Office workers need a pair of right-handed scissors for paper, card, adhesive tape and light cloth. One pair is shared by many hands, used many times a day and kept in a drawer. It has to cut cleanly to the very tips, because people snip into corners as often as they make long cuts. An hour of cutting should leave no sore places on the thumb, the fingers or the forefinger that steadies the tool. The tips must not be needle-sharp, since people carry the scissors about. The blades must not rust from damp hands, and the joint must neither work loose nor stiffen in daily use.

The scissors work dry and indoors. They fit nothing but the hand, so the openings below are hand sizes and are fixed.

We expect to sell 500,000 pairs a year. The maker is a cutlery works with its own plastics moulding. It cannot bend metal once it is hardened, and it has no vapour-coating plant, so either job must be sent out.

| Target or limit | Value |
|---|---|
| Closed length | at most 250 mm |
| Cutting edge | at least 90 mm |
| Force at the cut, 20 mm from the pivot | at least 3 times the hand's squeeze |
| Force at the cut, at the tips | at least 0.5 times the squeeze |
| Thumb opening, clear | at least 21 mm |
| Opening for three fingers, clear | at least 50 x 19 mm |
| Opening angle | at least 60 degrees, with a firm stop each way |
| Hardest squeeze | 150 N without damage |
| Effort to close empty | at most 4 N at the loops |
| Mass | at most 120 g |

# The design

**Dividing the length**

The force targets fix the proportions. Three times the squeeze at 20 mm needs a hand lever of at least 60 mm, and half the squeeze at the tips needs a lever of half the blade length. A 60 mm lever is too short in practice. A finger opening 56 mm long, centred there, would begin 32 mm behind the pivot and leave about 20 mm of shank behind the boss to hold the blade. I move the loops back until the line of the squeeze passes about 72 mm from the pivot. The handle then ends at 107 mm.

That leaves 143 mm for the blade at the length limit, but such a blade gives 72/143 = 0.50 at the tip, with no margin, for edge that nobody asked for. I take 120 mm. The sharp edge starts 16.5 mm ahead of the pivot, so that the bevel runs out before the boss, and is over 100 mm long.

Two equal long loops would be simpler to draw. But a 23 mm thumb in a 56 mm slot can slide 16 mm toward the pivot, and a 56 mm lever gives only 2.8 at 20 mm. So the thumb gets a round opening, off to one side of the long finger loop. Both loops slant to suit a right hand.

**Steel where it cuts, plastic where it is held**

Stamping each half whole from sheet is the cheapest idea in parts, but 150 N on 50 mm of a 2 mm edge is 1.5 MPa on the fingers. Loops 10 to 15 mm deep cure that. In steel they alone would weigh more than the 120 g allowed, so they are plastic, moulded round a steel tang.

The blades are 420 stainless, hardened to about 54 HRC. A full squeeze puts 150 x 72/120 = 90 N on the tips. The worst section is on the narrow rear blade, 100 mm out: 90 N x 20 mm over a section modulus of about 5 mm³ is roughly 350 MPa, against a yield near 1,400. Strength alone would allow less than 2 mm of thickness. But 1.5 mm has only 42% of the sideways stiffness, and sideways stiffness keeps the edges together on thin paper.

Each blade is bowed 0.5 mm toward the other at the tip, so the edges press where they cross. The edges lean so that they have passed each other by 1.8 mm at the tips when shut, which finishes the cut. The front tip is clipped, and both tips have rounded corners.

The handles are PP with 30% glass. Two 4 mm holes in each tang fill with plastic and key the handle on. In the finger loop the squeeze falls on the inner bar. If the tang stopped at 42 mm, a centred squeeze would put up to 150 x 30 = 4.5 N·m on plastic alone. A spur down the bar to 56 mm cuts that to 2.4 N·m.

TPE liners cover the insides of the loops, and the finger liner carries on as a 2 mm pad under the forefinger. Each liner sits in a waisted hole, so it is held by shape as well as by its bond.

**A joint meant to stay as it was set**

The 4 N limit allows a friction moment of 4 x 72 = 288 N·mm. Oiled steel rubbing at about 7 mm radius and nylon at 3.6 mm give about 1.4 N·mm per newton of clamp, so the clamp may reach about 200 N. The bowed blades need about 20 N to stay together, an estimate to be tested.

A plain rivet or an unsprung screw cannot hold that window: in a solid steel stack, 0.05 mm separates locked from loose. I put a 10 mm disc spring under an M3 screw. The screw is run down until the spring lies flat, then backed off a tenth of a turn, which is that same 0.05 mm. The spring then gives 103 N whatever the blade thickness, and should still give 57 N after 0.2 mm of wear.

The screw enters a headed steel post, 4.9 mm in diameter, keyed by two flats in the rear blade. Post, spring and screw turn together, so opening and closing does not unscrew anything. Only the front blade slides, against the rear blade and a nylon washer. With the cut at the start of the edge, 18.5 mm from the pivot, the post carries 584 + 150 = 734 N. Over 10.6 mm² that is about 70 MPa of average shear.

Round the pivot the plastic stands 0.25 mm back from the plane where the blades meet, so steel runs on steel.

**Stopping**

On closing, a shoulder on the thumb handle meets a lug on the finger shank, 33 mm behind the pivot. A full squeeze puts about 330 N on its 5.5 x 2.8 mm face, or 21 MPa. On opening, each handle's nose meets the back of the other blade at 100 degrees. The whole edge is already in use by 47 degrees.

**Making 500,000 pairs**

Blades are stamped from strip, hardened and ground. The blank is 0.5 mm oversize along the cutting edge, so that the wheel removes all the torn metal. The bow is rolled in while the steel is soft. Setting it true after hardening is sent out, as is a 0.4 micron titanium chromium nitride coat.

Handles are injection moulded round the finished blades. This asks for a parting that follows the widest line of the slanted loops, and for full-thickness steel ahead of the boss for the mould to close on. Liners are shot onto the handles in a second mould and need edges that end at a step.

The post is cold headed with its flats, then drilled, tapped and nickel plated. The two PP caps that hide the pivot are one moulding, pressed in on crush ribs. Washer, disc spring and screw are bought, the screw with a thread-locking patch.

Assembly: lay the two halves together partly open; add the washer and push the post through from the front; fit the spring and screw from behind and set the tension; oil; make a test cut; press in both caps.

**Check against the brief**

- Closed length: met, 227 mm.
- Cutting edge: met, about 102 mm on the rear blade, which has the shorter one.
- Force at the cut: met, 3.6 at 20 mm and 0.6 at the tips, with the hand centred in the loops.
- Thumb opening: met, 23.2 mm at its narrowest.
- Finger opening: met, 56 mm long and 19.4 mm wide. This sets the place of the outer bar: 0.8 mm further in, liner included, it would leave 18.6 mm, which is 0.4 mm short.
- Opening angle: met, 100 degrees, with a stop each way.
- 150 N squeeze: to be tested. Blades, post and lug have margin. The finger loop is the weak place, at an estimated 55 MPa of about 80 with the load at its far end.
- Closing effort: to be tested. I expect about 2.2 N oiled, but about 7 N bone dry, which misses the target. How long the oil lasts must be found before release; if it dries out in use, the pivot faces need a lasting dry lubricant.
- Joint staying tight: not shown yet. Wear and the thread lock need a long run of cutting.
- Mass: met, between 90 and 105 g, of which the front blade is about 29 g and the rear one 26 g.
- Comfort over an hour: to be tested.
- Clean cuts to the tips in paper, card, tape and light cloth: to be tested.
- Blunt tips: met, with corners of 1.1 and 1.2 mm radius.
- Rust: the blades are stainless. The post, spring and screw are not; they rely on the post's plating, on oil and on the caps, which do not seal. Blades and joint still have to pass a damp test; if any part of the joint rusts, that part must be stainless.

Other points remain. The post has 0.1 mm of clearance, but pierced and hardened holes scatter, so some pairs may have 0.2 mm; if those cut badly, the front blade's hole, in which the post turns, must be pierced small and honed to size after hardening. The rear tang's first key hole leaves only 2.2 mm of steel beside it, but 150 N x 51 mm over about 24 mm³ is 320 MPa, far below yield. The thumb handle goes from a thick shank to a thin rim, which is not ideal for moulding; sink and warping must be worked out before the mould is cut.

design.py (build123d, millimetres) builds the pieces and their assembly, and ends with product, the parts list, where each made piece names the folder of its shop programs. Its other words: bodies: what moves as one, the first standing still; joins: how the copies of a body hold; joints: a tree, each at 0 in the pose drawn; holds_by: the pair that keeps a setting, or hand, or load; stops: copies that meet at the end of a range; order: each copy with the way it comes from, and how far; show: about six seconds of the product at work; stands: false if it is held, hung or bolted down; yearly: how many are made in a year; spec: the ratings, loads, sizes and flows of such a product; turn: leaves its place by turning.

FILE: design.py
"""Office scissors, 227 mm, with overmoulded soft-grip handles.

All made pieces share one origin: the pivot, on the shear plane. Y runs to the tips and Z to the front.
"""
from functools import cache
from math import cos, hypot, radians, sin, tan

from build123d import *


# Blades: outlines as corners (x, y, radius)
blade_length, handle_length = 120, 107
blade_t = 2
bow = 0.5  # at the tip: each blade curves evenly toward the other from the pivot on, so that the edges press; drawn as it sits, sprung flat
spine_x = -9
rear_spine = [(8.5, 0), (2.5, 58)]
front_edge = [(8.5, 0), (-6, blade_length)]
rear_edge = [(-8.5, 0), (-7.8, blade_length)]
tang_spur = [(-6.5, -30, 20), (-8.7, -48, 20), (-8.3, -56, 1.2), (-5.8, -56, 1.2), (-4.4, -41.5, 6)]  # carries the squeeze out of the finger loop's inner bar
front_tang = [(spine_x, 0, 10), (-6.5, -9, 10), *tang_spur, (2, -39.5, 5), (11.5, -42.5, 1.5), (8, -26, 20), (7.5, -9, 10)]
rear_tang = [(-8.5, -7, 10), (-9.5, -15, 10), (-38, -45, 1.5), (-25, -41.5, 12), (-17.5, -48.5, 1.5), (-13.5, -37.5, 20), (7, -5.5, 10)]
front_outline = [(*front_edge[0], 10), (*front_edge[1], 1.1), (-7.8, blade_length, 1.1), (-12.5, 109, 4), (spine_x, 26, 50), *front_tang]
rear_outline = [(*rear_spine[0], 10), (*rear_spine[1], 200), (-4.8, blade_length, 1.2), (*rear_edge[1], 1.2), *rear_tang]
key_d, front_keys, rear_keys = 4, [(0.5, -17), (1, -31)], [(-7, -19.5), (-19.5, -34)]  # holes that key each handle on
bevels = [(0.7, 18, 19.5), (0, 60, 16.5)]  # the wide face, then the cutting edge: height at the edge, angle, start
run_out_r = 1

# Pivot, oiled: the front blade turns on a post that is keyed in the rear blade, and a screw sets the tension through a disc spring
pivot_d, pivot_flats, pivot_play = 5, 4.3, 0.1  # the blades' holes; only the rear one has flats
washer_d, washer_bore, washer_t = 10, 5.3, 1  # M5 nylon washer
head_d, head_h, post_chamfer, take_up = 9, 1.4, 0.3, 0.3  # the post's end and its step stop short of the rear blade's faces by take_up
head_z, post_end_z = blade_t + washer_t, take_up - blade_t
relief_d, relief_h = 3.2, 0.7  # counterbore in the post's end: it clears the screw's run-out, which reaches up to 2 pitches from an ISO 7380 head
thread_z = post_end_z + relief_h
screw_d, screw_pitch, screw_length, screw_head, screw_socket = 3, 0.5, 6, (5.7, 1.65), (2, 1.1)  # ISO 7380 M3 x 6
spring_d, spring_bore, spring_t = 10, 3.2, 0.3  # disc spring, 0.65 high when free: 103 N as fitted, 57 N after 0.2 of wear
spring_cone = screw_pitch / 10  # the screw is run down until the spring lies flat, backed off a tenth of a turn, and held by thread lock
screw_z = -blade_t - spring_t - spring_cone
opening = 100  # the nose of each handle's shoulder meets the other blade's spine

# Bosses and caps
boss_d, boss_r, boss_draft = 23.4, 0.7, 0.2
face_z = 5.5  # outer face of each boss and shank
gap = 0.25  # the plastic stands back from the shear plane
cap_d, disc_d, disc_h, ring_crown = 18.5, 12, 0.3, 0.25
cap_t, cap_play, recess_z = 1.2, 0.1, face_z - 0.8
bore_d = 14
skirt_d, skirt_t, skirt_h = bore_d - 0.3, 0.7, 2.1  # the cap's skirt ends 0.6 short of the blade, as room for the gate's vestige
crush_ribs, crush_arc, crush, crush_lead = 6, 12, 0.3, 0.7  # its ribs: count, degrees wide, how much larger than the bore, lead-in
gate_pad_d, gate_bearing = 1.2, (360 / crush_ribs + crush_arc) / 2  # a pad inside the skirt, midway between two ribs, takes the gate
gate_spot = Vector(skirt_d / 2 - skirt_t, 0, recess_z - skirt_h).rotate(Axis.Z, gate_bearing)
grain_pitch, grain_size, grain_stagger, grain_angle = (2.2, 0.7), (2, 0.6, 0.07), 0.4, -55

# Finger handle, round the outline: widest line, edge of the front face, and edge of the back face
finger_rows = [
    ((0, 6), (0, 4), (0, 4)),
    ((-8, 3), (-6, 2), (-6, 2)),
    ((-10.5, -7), (-8.5, -7), (-8.5, -7)),
    ((-9.7, -20), (-7.5, -20), (-7.5, -20)),
    ((-8.8, -33), (-6.5, -33), (-6.5, -33)),
    ((-10, -45), (-6, -45), (-8, -45)),
    ((-14.5, -57), (-5.5, -57), (-13, -57)),
    ((-17.2, -70), (-5, -70), (-16.1, -70)),
    ((-18, -84), (-6, -84), (-16.8, -84)),
    ((-15.5, -96), (-8.5, -96), (-14.5, -95.5)),
    ((-9, -103.8), (-7, -103.5), (-8.5, -102.5)),
    ((0, -handle_length), (0, -106.3), (-0.5, -105)),
    ((10.5, -102.7), (10, -102), (8.5, -100.5)),
    ((19.8, -92), (19.1, -91.5), (16.8, -90.5)),
    ((24, -79.5), (23.2, -79.5), (20.8, -79)),
    ((24.1, -66), (23.3, -66), (21.1, -66.5)),
    ((19.9, -53), (19.1, -53.3), (17.4, -54)),
    ((15, -41), (14, -41.3), (13, -42)),
    ((12.3, -29), (11.2, -29), (10.3, -29)),
    ((11.1, -17), (10, -17), (9.1, -17)),
    ((10.3, -6), (9.3, -6), (8.3, -6)),
    ((7.5, 3), (6, 2), (6, 2)),
]
finger_shoulder_end, finger_nose_reach = (-9.6, -39.5), 9.5  # the shoulder behind the shank, and where it meets the rear spine
cove_line, cove_r, cove_depth = [(-7.5, -37.5), (11, -20.6)], 8, 0.25
tread_field = [(-7.3, -7.5), (-5.7, -32), (9.2, -18.5), (8.6, -6.5)]
tread_pitch, tread_size, tread_angle = 2.1, (1.5, 0.7, 0.2), 4
tread_ring_r, tread_bearings = cap_d / 2 + 0.9, range(-27, 220, 9)
lug_y, lug_w, lug_h = (-30, -35.5), 2, 2.8  # closing stop

# Finger liner, round the opening: waist, edge on the front, and edge on the back
finger_liner_rows = [
    ((3, -45.2), (3.5, -40.3), (2.5, -42)),
    ((-1.5, -47.3), (-2.5, -42.5), (-3, -44.7)),
    ((-2.9, -53), (-4.7, -51), (-7, -52.5)),
    ((-2.1, -62), (-4.1, -62), (-11, -62.5)),
    ((-1.8, -73), (-3.7, -73), (-14, -73)),
    ((-3.8, -84.5), (-5.4, -84.3), (-15, -85)),
    ((-6.2, -94.5), (-7.7, -95), (-13.2, -95)),
    ((-5.4, -99.6), (-6.4, -102.3), (-8.5, -101)),
    ((-1.5, -101.2), (0, -105.3), (-1.5, -103.6)),
    ((6, -98), (9, -101.8), (7, -99.8)),
    ((13.8, -88.5), (18.3, -91), (15.5, -89.7)),
    ((17.4, -76), (22.5, -78), (19.3, -76.5)),
    ((16.9, -63), (21.8, -63.5), (18.8, -62.5)),
    ((12.7, -52.8), (16.9, -51), (14.9, -51.5)),
    ((8, -47.1), (10.5, -42.8), (9.5, -44.7)),
]
pad_arc = [(13, -22.8), (2.8, -32), (-4.4, -47)]  # border of the forefinger pad
rib_arc, rib_end = [(1.9, -38.2), (8.5, -38.5), (16.6, -44.6)], (0.1, -42.3)  # the hard rib that the pad flows round
pad_t, pad_side_t = 2, 1.8

# Thumb handle, round the outline: widest line, bearing of its place on the rim, and edge of the back face
thumb_rows = [
    ((2, 6), 62, (1.5, 4)),
    ((-7.5, 3), 69, (-6, 2)),
    ((-11.5, -7.5), 77, (-9.7, -8)),
    ((-18.5, -18), 86, (-17, -19.3)),
    ((-28.5, -29), 97, (-27, -30.3)),
    ((-39, -41.3), 111, (-37.5, -42.5)),
    ((-49, -53), 128, (-47.8, -54)),
    ((-56, -63.5), 150, (-53.8, -63.5)),
    ((-58, -75), 178, (-55.3, -73.5)),
    ((-54.7, -86.5), 211, (-52, -82)),
    ((-46.5, -95.5), 244, (-45.3, -86.5)),
    ((-35, -99.2), 275, (-36.5, -86.5)),
    ((-24, -95.7), 303, (-28, -82.2)),
    ((-17, -85.5), 333, (-22, -76)),
    ((-15.4, -73.5), 3, (-18, -68)),
    ((-16.2, -61.5), 24, (-17, -59.5)),
    ((-14.8, -49.5), 37, (-16.5, -49)),
    ((-9.3, -37.5), 45, (-11.2, -36.5)),
    ((-1.2, -23.5), 50, (-2.8, -22.5)),
    ((6.5, -10), 54, (5, -9.2)),
    ((9, 0), 58, (7, -0.5)),
]
thumb_shoulder_end, thumb_nose_reach = (-9, -42), 12.7  # the shoulder beside the finger shank, and where it meets the front spine; its nose is blunted by 1 to bear as a stop
thumb_rim_w, thumb_flare, thumb_blend = 0.5, 4, 15  # the rim flares up from the shank, and blends into the sides
thumb_rim_z = 7.5

# Thumb liner: ovals as (x, y, long radius, short radius, slant)
thumb_mouth = (-36.9, -75.7, 22.5, 19.6, 107)
thumb_waist = (-38.5, -67, 12.5, 11.6, 45)
thumb_exit = (-35.7, -65, 22.7, 15.9, 57)
thumb_seat = (-38, -68.3, 14.6, 14.6, 0)  # waist of the hard loop

# Both loops
round_h, round_w = 2.6, 2  # greatest rounding at the widest line, and at a face
liner_t, liner_step, seat_land = 1.2, 1.2, 0.7  # finger liner at the waist, the step that a liner ends at, half the seat's waist
front_land, back_land = 0.15, 1  # flat edges of a liner; the back one takes the gate
coring, coring_y = {"finger": 0, "thumb": 4.3}, (-82, -56)  # the thumb seat deepens under its shank; the finger loop needs its full root
twist_y = -43  # behind this the loops slant to suit a right hand
clear = 20  # beyond both shanks


def ease(y, start, end):
    t = min(max((y - start) / (end - start), 0), 1)
    return t * t * (3 - 2 * t)


# Heights of the slanted loops' widest lines, waists and back
def finger_widest_z(x, y):
    return gap + ease(y, twist_y, -64) * (0.23 * x - 2.6)


def finger_waist_z(x, y):
    return 1 - 0.18 * x + 0.015 * y


def finger_back_z(x, y):
    return -2 + 0.08 * x + 0.068 * y


def thumb_widest_z(x, y):
    return -gap + 5 * ease(y, twist_y, -95)


def thumb_waist_z(x, y):
    return 16.5 + 0.23 * y


def ring(points, z):
    """Points round an outline, at a height or on a surface."""
    return [Vector(x, y, z(x, y) if callable(z) else z) for x, y, *_ in points]


def oval(x, y, long, short, slant, bearings=range(0, 360, 24)):
    radii = [long * short / hypot(short * cos(radians(b - slant)), long * sin(radians(b - slant))) for b in bearings]
    return [Vector(x, y) + Vector(r, 0).rotate(Axis.Z, b) for r, b in zip(radii, bearings)]


def grown(points, by):
    """The anticlockwise outline, moved outward."""
    flat = ring(points, 0)
    return [p + (flat[(i + 1) % len(flat)] - flat[i - 1]).normalized().cross(Vector(0, 0, by)) for i, p in enumerate(flat)]


def lifted(points, by):
    return [p + (0, 0, by) for p in points]


def raised(start, end, share):
    """The first ring, moved a share of the way to the heights of the second."""
    return [Vector(p.X, p.Y, p.Z + (q.Z - p.Z) * share) for p, q in zip(start, end)]


def toward(start, end, share=0.6, most=clear):
    """The first ring, moved a share of the way to the second."""
    return [p + (q - p) * min(share, most / (q - p).length) for p, q in zip(start, end)]


def rounding(middle, face):
    """Guide rings that run almost level into a face."""
    return [toward(face, raised(middle, face, 0.95), most=round_w), face]


def closed(points):
    return Wire([Edge.make_spline(points, periodic=True, parameters=list(range(len(points) + 1)))])


def skin(back, middle, front, steps=24):
    """A smooth solid with flat ends. Its wall is upright at the middle ring and follows the guide rings on each side."""
    rise = [min(round_h, 0.6 * (p.Z - b.Z), 0.6 * (f.Z - p.Z)) for b, p, f in zip(back[-1], middle, front[-1])]
    halves = []
    for guides, side in (back, -1), (front, 1):
        upright = [p + (0, 0, side * h) for p, h in zip(middle, rise)]
        curves = [closed(guide).edge().geom_adaptor() for guide in (middle, upright, *guides)]
        ribs = [Edge.make_bezier(*[Vector(c.Value(k / 4)) for c in curves]).geom_adaptor() for k in range(4 * len(middle) + 1)]
        halves.append([[Vector(rib.Value(k / steps)) for rib in ribs] for k in range(steps + 1)])
    wall = Face.make_surface_from_array_of_points(halves[0][:0:-1] + halves[1], tol=0.02, min_deg=3)
    return Solid(Shell([wall, *[Face(Wire([rim])) for rim in wall.edges() if rim.is_closed]])).fix()


def keyed_hole():
    with BuildSketch() as section:
        Circle(pivot_d / 2)
        Rectangle(2 * pivot_d, pivot_flats, mode=Mode.INTERSECT)
    return section.sketch


def blade(outline, keys, edge, side, keyed=False):
    """A blade on one side of the shear plane, bevelled on its outer face."""
    heel, tip = map(Vector, edge)
    with BuildPart() as piece:
        with BuildSketch() as blank:
            Polygon(*[corner[:2] for corner in outline], align=None)
            for x, y, r in outline:
                fillet(blank.vertices().sort_by_distance((x, y, 0))[0], r)
            if keyed:
                add(keyed_hole(), mode=Mode.SUBTRACT)
            else:
                Circle(pivot_d / 2, mode=Mode.SUBTRACT)
            with Locations(*keys):
                Circle(key_d / 2, mode=Mode.SUBTRACT)
        extrude(amount=side * blade_t)
        for land, angle, start in bevels:
            for z in land - 0.1, blade_t + 0.1:
                with BuildSketch(Plane(heel + (0, 0, side * z), tip - heel, (0, 0, side))):
                    with Locations((start + blade_length / 2, -run_out_r)):
                        SlotCenterToCenter(blade_length, 2 * (run_out_r + (z - land) / tan(radians(angle))))
            loft(ruled=True, mode=Mode.SUBTRACT)
    return piece.part


@cache
def make_front_blade():
    return blade(front_outline, front_keys, front_edge, 1)


@cache
def make_rear_blade():
    return blade(rear_outline, rear_keys, rear_edge, -1, keyed=True)


def boss():
    r = boss_d / 2
    with BuildPart() as piece:
        with BuildSketch(Plane.XZ):
            with BuildLine():
                wall = Polyline((r - boss_r, face_z), (0, face_z), (0, gap), (r, gap), (r - boss_draft, face_z - boss_r + boss_draft))
                RadiusArc(wall @ 1, wall @ 0, -boss_r)
            make_face()
        revolve(axis=Axis.Z)
    return piece.part


def cap_seat():
    """Bore and recess in a boss."""
    with BuildPart() as room:
        for d, z in (bore_d, 0), (cap_d + 2 * cap_play, recess_z):
            with BuildSketch(Plane.XY.offset(z)):
                Circle(d / 2)
            extrude(amount=face_z)
    return room.part


def nose(spine, reach, angle):
    """Inner and outer end of a shoulder's nose: the other blade's spine, as it lies when the scissors are wide open."""
    heel, along = Vector(spine[0]), (Vector(spine[1]) - Vector(spine[0])).normalized()
    return [(heel + along * t).rotate(Axis.Z, angle) for t in (reach, clear)]


finger_nose = nose(rear_spine, finger_nose_reach, -opening)
thumb_nose = nose([(spine_x, 0), (spine_x, 1)], thumb_nose_reach, opening)


def stud(length, width, height):
    """One lens-shaped grain of a texture, rooted under the face that it stands on."""
    foot = Pos(0, 0, -height / 4) * Wire.make_ellipse(length / 2, width / 2)
    return Solid.make_loft([foot, Pos(0, 0, height) * Wire.make_ellipse(length / 3, width / 6)])


def tread_spots():
    """Studs that lean left and right by turns, in rows on the shank and round the cap."""
    field = Face(Wire.make_polygon(tread_field))
    for row in range(-34, 0):
        for column in range(-8, 9):
            p = Vector((column + row % 2 / 2) * tread_pitch, row * tread_pitch / 2).rotate(Axis.Z, tread_angle)
            if field.is_inside(p) and p.length > tread_ring_r:
                yield Location((p.X, p.Y, face_z), tread_angle + (45 if row % 2 else -45))
    for k, bearing in enumerate(tread_bearings):
        yield Rot(0, 0, bearing) * Location((tread_ring_r, 0, face_z), 55 if k % 2 else -55)


@cache
def finger_form():
    """Outer shape of the finger handle with its liner, before the loop is opened."""
    widest, front, back = (ring(points, z) for points, z in zip(zip(*finger_rows), (finger_widest_z, face_z, finger_back_z)))
    start, end = ring(cove_line, face_z + cove_r - cove_depth)
    (x0, y0, _), (x1, y1) = thumb_nose[0], thumb_shoulder_end
    stop = [Vector(x0 + (x1 - x0) * (y - y0) / (y1 - y0), y) for y in lug_y]
    with BuildPart() as form:
        add(skin(rounding(widest, back), widest, rounding(widest, front)))
        with BuildSketch(Plane.XY.offset(gap)):  # room for the thumb shank
            Polygon(finger_shoulder_end, *finger_nose, (clear, clear), (-clear, clear), (-clear, finger_shoulder_end[1]), align=None)
        extrude(amount=-clear / 2, taper=-1, mode=Mode.SUBTRACT)
        add(boss())
        add(cap_seat(), mode=Mode.SUBTRACT)
        with BuildSketch(Plane.XY.offset(gap)):  # closing stop
            Polygon(*stop, *[p + (lug_w, 0) for p in stop[::-1]], align=None)
        extrude(amount=lug_h)
        with BuildSketch(Plane((start + end) / 2, z_dir=end - start)):  # cove behind the tread
            Circle(cove_r)
        extrude(amount=clear, both=True, mode=Mode.SUBTRACT)
        with Locations(*tread_spots()):
            add(stud(*tread_size))
    return form.part


@cache
def thumb_form():
    """Outer shape of the thumb handle with its liner, before the loop is opened."""
    widest, bearings, back = zip(*thumb_rows)
    x, y, long, short, slant = thumb_mouth
    rim = ring(oval(x, y, long + thumb_rim_w, short + thumb_rim_w, slant, bearings), thumb_rim_z)
    widest, back = ring(widest, thumb_widest_z), ring(back, -face_z)
    edge, lip = raised(widest, rim, 0.48), rounding(widest, rim)[0]
    on_shank = [min(1, (r - p).length / thumb_blend) for p, r in zip(edge, rim)]
    crown = [p + (q - Vector(p.X, p.Y)) * k for p, q, k in zip(edge, grown(edge, -round_w), on_shank)]
    foot = [p + (q - p) * k ** 0.5 for p, q, k in zip(lip, toward(raised(rim, widest, 0.55), edge, most=thumb_flare), on_shank)]
    with BuildPart() as form:
        add(skin(rounding(widest, back), widest, [crown, crown, foot, foot, lip, rim]))
        with BuildSketch(Plane.XY.offset(-gap)):  # room for the finger shank
            Polygon(*thumb_nose[::-1], thumb_shoulder_end, (clear, thumb_shoulder_end[1]), (clear, clear), (-clear, clear), align=None)
        extrude(amount=clear / 2, taper=-1, mode=Mode.SUBTRACT)
        add(boss(), rotation=(0, 180, 0))
        add(cap_seat(), rotation=(0, 180, 0), mode=Mode.SUBTRACT)
    return form.part


def loop(name):
    """A liner's back edge, the waists of its seat and of its opening, and its front edge; then the heights of back, waist and front."""
    if name == "finger":
        waist, front, back = zip(*finger_liner_rows)
        return (back, grown(waist, liner_t), waist, front), (finger_back_z, finger_waist_z, face_z)
    return [oval(*o) for o in (thumb_exit, thumb_seat, thumb_waist, thumb_mouth)], (-face_z, thumb_waist_z, thumb_rim_z)


@cache
def seat(name, more=0):
    """The waisted hole in a hard loop that keys its liner in."""
    (back, waist, _, front), heights = loop(name)
    back, waist, front = (ring(grown(points, more), z) for points, z in zip((back, waist, front), heights))
    under, over, lip = lifted(waist, -seat_land), lifted(waist, seat_land), lifted(front, -liner_step)
    floor = [Vector(q.X, q.Y, min(p.Z + liner_step + coring[name] * ease(p.Y, *coring_y), u.Z - 0.3)) for p, q, u in zip(back, grown(back, -0.15), under)]
    bowl = toward(raised(over, lip, 0.2), raised(lip, over, 0.8), 0.5)
    return Solid.make_loft(map(closed, (lifted(back, -1), floor, under, over, bowl, lip, lifted(front, 1))), ruled=True)


@cache
def hole(name):
    """The opening in a liner, flaring from the waist to both faces."""
    (back, _, waist, front), (back_z, waist_z, front_z) = loop(name)
    waist = ring(waist, waist_z)
    mouths = lifted(ring(grown(back, -back_land), back_z), -0.05), lifted(ring(grown(front, -front_land), front_z), 0.05)
    back, front = ([toward(raised(waist, mouth, 0.6), mouth, 0.25), *rounding(waist, mouth)] for mouth in mouths)
    return skin(back, waist, front)


@cache
def pad():
    """Room for the forefinger pad, over the front of the shank and down its side."""
    widest = [row[0] for row in finger_rows]
    core = ring(grown(widest, -pad_side_t), -1), ring(grown(widest, -pad_side_t - 0.2), face_z - pad_t)
    with BuildPart() as room:
        with BuildSketch(Plane.XY.offset(gap)):
            with BuildLine():
                ThreePointArc(*pad_arc)
                Polyline(pad_arc[-1], (rib_end[0], pad_arc[-1][1]), rib_end, rib_arc[0])
                ThreePointArc(*rib_arc)
                Polyline(rib_arc[-1], (clear, rib_arc[-1][1]), (clear, pad_arc[0][1]), pad_arc[0])
            make_face()
        extrude(amount=face_z + 1, dir=(0, 0, 1))
        add(Solid.make_loft(map(closed, core)), mode=Mode.SUBTRACT)
    return room.part


def make_finger_handle():
    with BuildPart() as handle:
        add(finger_form())
        for room in seat("finger"), pad(), make_front_blade():
            add(room, mode=Mode.SUBTRACT)
    return handle.part


def make_thumb_handle():
    with BuildPart() as handle:
        add(thumb_form())
        for room in seat("thumb"), make_rear_blade():
            add(room, mode=Mode.SUBTRACT)
    return handle.part


def make_finger_liner():
    with BuildPart() as liner:
        add(seat("finger"))
        add(pad())
        add(finger_form(), mode=Mode.INTERSECT)
        add(hole("finger"), mode=Mode.SUBTRACT)
    return liner.part


def make_thumb_liner():
    with BuildPart() as liner:
        add(seat("thumb"))
        add(thumb_form(), mode=Mode.INTERSECT)
        add(hole("thumb"), mode=Mode.SUBTRACT)
    return liner.part


def make_cap():
    """A crowned ring round a grained disc, on a ribbed skirt that is pressed into the boss."""
    top, end, crest = recess_z + cap_t, recess_z - skirt_h, (bore_d + crush) / 2
    spots = [Vector((column + row * grain_stagger % 1) * grain_pitch[0], row * grain_pitch[1], top) for row in range(-8, 9) for column in range(-3, 3)]
    with BuildPart() as cap:
        with BuildSketch(Plane.XZ):
            with BuildLine():
                inner = Polyline((disc_d / 2, top - disc_h), (disc_d / 2 - 0.2, top), (0, top), (0, recess_z), (skirt_d / 2 - skirt_t, recess_z),
                                 (skirt_d / 2 - skirt_t + 0.05, end), (skirt_d / 2, end), (skirt_d / 2, recess_z), (cap_d / 2, recess_z), (cap_d / 2, top - disc_h))
                SagittaArc(inner @ 1, inner @ 0, -ring_crown)
            make_face()
        revolve(axis=Axis.Z)
        with BuildSketch(Plane(gate_spot)):
            Circle(gate_pad_d / 2)
        extrude(amount=skirt_h)
        with BuildSketch(Plane.XZ) as rib:
            Polygon((skirt_d / 2, end), (crest, end + crush_lead), (crest, recess_z), (skirt_d / 2, recess_z), align=None)
        for k in range(crush_ribs):
            revolve(rib.sketch.rotate(Axis.Z, k * 360 / crush_ribs), Axis.Z, crush_arc)
        with Locations(*[Rot(0, 0, grain_angle) * Pos(p) for p in spots if hypot(abs(p.X) + grain_size[0] / 2, p.Y) < disc_d / 2 - 0.25]):
            add(stud(*grain_size))
    return cap.part


def post_profile(bore):
    """Half section of the post round a bore of that size."""
    r, top = (pivot_d - pivot_play) / 2, head_z + head_h
    return [(bore / 2, thread_z), (relief_d / 2, thread_z), (relief_d / 2, post_end_z),
            (r - post_chamfer, post_end_z), (r, post_end_z + post_chamfer), (r, head_z),
            (head_d / 2, head_z), (head_d / 2, top - post_chamfer), (head_d / 2 - post_chamfer, top), (bore / 2, top)]


def make_pivot_post():
    """A headed sleeve, counterbored and tapped through, with two flats that key it in the rear blade."""
    with BuildPart() as post:
        with BuildSketch(Plane.XZ):
            Polygon(*post_profile(screw_d), align=None)
        revolve(axis=Axis.Z)
        with BuildSketch(Plane.XY.offset(take_up)):
            Circle(pivot_d)
            Rectangle(pivot_d, pivot_flats - pivot_play, mode=Mode.SUBTRACT)
        extrude(amount=-blade_t, mode=Mode.SUBTRACT)
    return post.part


def make_slip_washer():
    with BuildPart() as washer:
        with BuildSketch():
            Circle(washer_d / 2)
            Circle(washer_bore / 2, mode=Mode.SUBTRACT)
        extrude(amount=washer_t)
    return washer.part

def make_disc_spring():
    """As fitted: its rim bears on the rear blade, and its bore's edge under the screw's head."""
    with BuildPart() as spring:
        with BuildSketch(Plane.XZ):
            Polygon((spring_bore / 2, spring_cone), (spring_d / 2, 0), (spring_d / 2, spring_t), (spring_bore / 2, spring_cone + spring_t), align=None)
        revolve(axis=Axis.Z)
    return spring.part


def make_pivot_screw():
    (d, h), (key, depth) = screw_head, screw_socket
    with BuildPart() as screw:
        with BuildSketch(Plane.XZ):
            with BuildLine():
                shank = Polyline((0.6 * key, h), (0, h), (0, -screw_length), (screw_d / 2, -screw_length), (screw_d / 2, 0), (d / 2, 0), (d / 2, 0.25))
                RadiusArc(shank @ 1, shank @ 0, -screw_d)
            make_face()
        revolve(axis=Axis.Z)
        with BuildSketch(Plane.XY.offset(h)):
            RegularPolygon(key / 2, 6, major_radius=False)
        extrude(amount=-depth, mode=Mode.SUBTRACT)
    return screw.part


if __name__ == "__main__":
    pose = Pos(0, 0, handle_length) * Rot(90, 0, 0)
    cap = make_cap()
    assembly = Compound(children=[
        pose * make_front_blade(),  # Front blade-1
        pose * make_finger_handle(),  # Finger handle-1
        pose * make_finger_liner(),  # Finger liner-1
        pose * make_rear_blade(),  # Rear blade-1
        pose * make_thumb_handle(),  # Thumb handle-1
        pose * make_thumb_liner(),  # Thumb liner-1
        pose * make_pivot_post(),  # Pivot post-1
        pose * Pos(0, 0, blade_t) * make_slip_washer(),  # Slip washer-1
        pose * Pos(0, 0, -blade_t) * Rot(0, 180, 0) * make_disc_spring(),  # Disc spring-1
        pose * Pos(0, 0, screw_z) * Rot(0, 180, 0) * make_pivot_screw(),  # Pivot screw-1
        pose * cap,  # Cap-1
        pose * Rot(0, 180, 0) * cap,  # Cap-2
    ])

front, behind = [0, -1, 0], [0, 1, 0]
product = {
    "name": "Office scissors, 227 mm",
    "yearly": 500000,
    "pieces": {
        # Both blades go out to a coater for 0.4 micron of grey titanium chromium nitride before their handles are moulded
        "Front blade": {"folder": "front_blade", "material": "stainless steel 420", "finish": "titanium"},
        "Rear blade": {"folder": "rear_blade", "material": "stainless steel 420", "finish": "titanium"},
        "Finger handle": {"folder": "finger_handle", "material": "PP-GF30", "finish": "#23242e plastic"},
        "Thumb handle": {"folder": "thumb_handle", "material": "PP-GF30", "finish": "#23242e plastic"},
        "Finger liner": {"folder": "finger_liner", "material": "TPE", "finish": "#efcc05 plastic"},
        "Thumb liner": {"folder": "thumb_liner", "material": "TPE", "finish": "#efcc05 plastic"},
        "Cap": {"folder": "cap", "material": "PP", "finish": "#fdc52b plastic"},
        "Pivot post": {"folder": "pivot_post", "material": "cold-heading steel C10C", "finish": "nickel",
                       "threads": [{"male": False, "d": screw_d, "pitch": screw_pitch, "from": [0, 0, thread_z], "to": [0, 0, head_z + head_h]}]},
        "Slip washer": {"bought": "NYLON M5"},
        "Disc spring": {"bought": "disc spring 10 x 3.2 x 0.3, 0.65 high, 108 N flat", "material": "spring steel", "finish": "blackened steel", "grams": 0.2},
        "Pivot screw": {"bought": "ISO7380 M3x6"},  # with a thread-locking patch
    },
    "bodies": {
        "finger half": ["Front blade-1", "Finger handle-1", "Finger liner-1", "Cap-1"],
        "thumb half": ["Rear blade-1", "Thumb handle-1", "Thumb liner-1", "Cap-2", "Pivot post-1", "Slip washer-1", "Disc spring-1", "Pivot screw-1"],
    },
    "joins": [
        ["Finger handle-1", "Front blade-1", "overmould"],
        ["Finger liner-1", "Finger handle-1", "overmould"],
        ["Thumb handle-1", "Rear blade-1", "overmould"],
        ["Thumb liner-1", "Thumb handle-1", "overmould"],
        ["Cap-1", "Finger handle-1", "press"],
        ["Cap-2", "Thumb handle-1", "press"],
    ],
    "joints": [{"name": "pivot", "type": "hinge", "on": "finger half", "moves": "thumb half", "at": [0, 0, handle_length],
                "axis": behind, "range": [0, opening], "holds_by": ["Slip washer-1", "Front blade-1"]}],
    "stops": [
        {"joint": "pivot", "at": 0, "between": ["Thumb handle-1", "Finger handle-1"]},
        {"joint": "pivot", "at": opening, "between": ["Thumb handle-1", "Front blade-1"]},
        {"joint": "pivot", "at": opening, "between": ["Rear blade-1", "Finger handle-1"]},
    ],
    "order": [
        {"put": ["Front blade-1"]},
        {"put": ["Finger handle-1"], "from": front, "travel": 20},
        {"put": ["Finger liner-1"], "from": front, "travel": 20},
        {"group": "thumb half", "steps": [
            {"put": ["Rear blade-1"]},
            {"put": ["Thumb handle-1"], "from": behind, "travel": 20},
            {"put": ["Thumb liner-1"], "from": front, "travel": 20}]},
        {"put": ["@thumb half"], "from": behind, "travel": 30, "turn": {"at": [0, 0, handle_length], "axis": behind, "angle": 30}},
        {"put": ["Slip washer-1"], "from": front, "travel": 15},
        {"put": ["Pivot post-1"], "from": front, "travel": 20},
        {"put": ["Disc spring-1"], "from": behind, "travel": 15},
        {"put": ["Pivot screw-1"], "from": behind, "travel": 20},
        # A drop of oil goes between the blades and on the slip washer before the caps close the pivot
        {"put": ["Cap-1"], "from": front, "travel": 15},
        {"put": ["Cap-2"], "from": behind, "travel": 15},
    ],
    "show": [{"move": {"pivot": angle}, "seconds": seconds} for angle, seconds in [(60, 1.4), (0, 1.2), (35, 0.8), (0, 0.8), (35, 0.8), (0, 0.8)]],
    "stands": False,
    "spec": {"size": [83, None, 227], "grams": 90, "loads": [{"joint": "pivot", "newtons": 150}]},
}
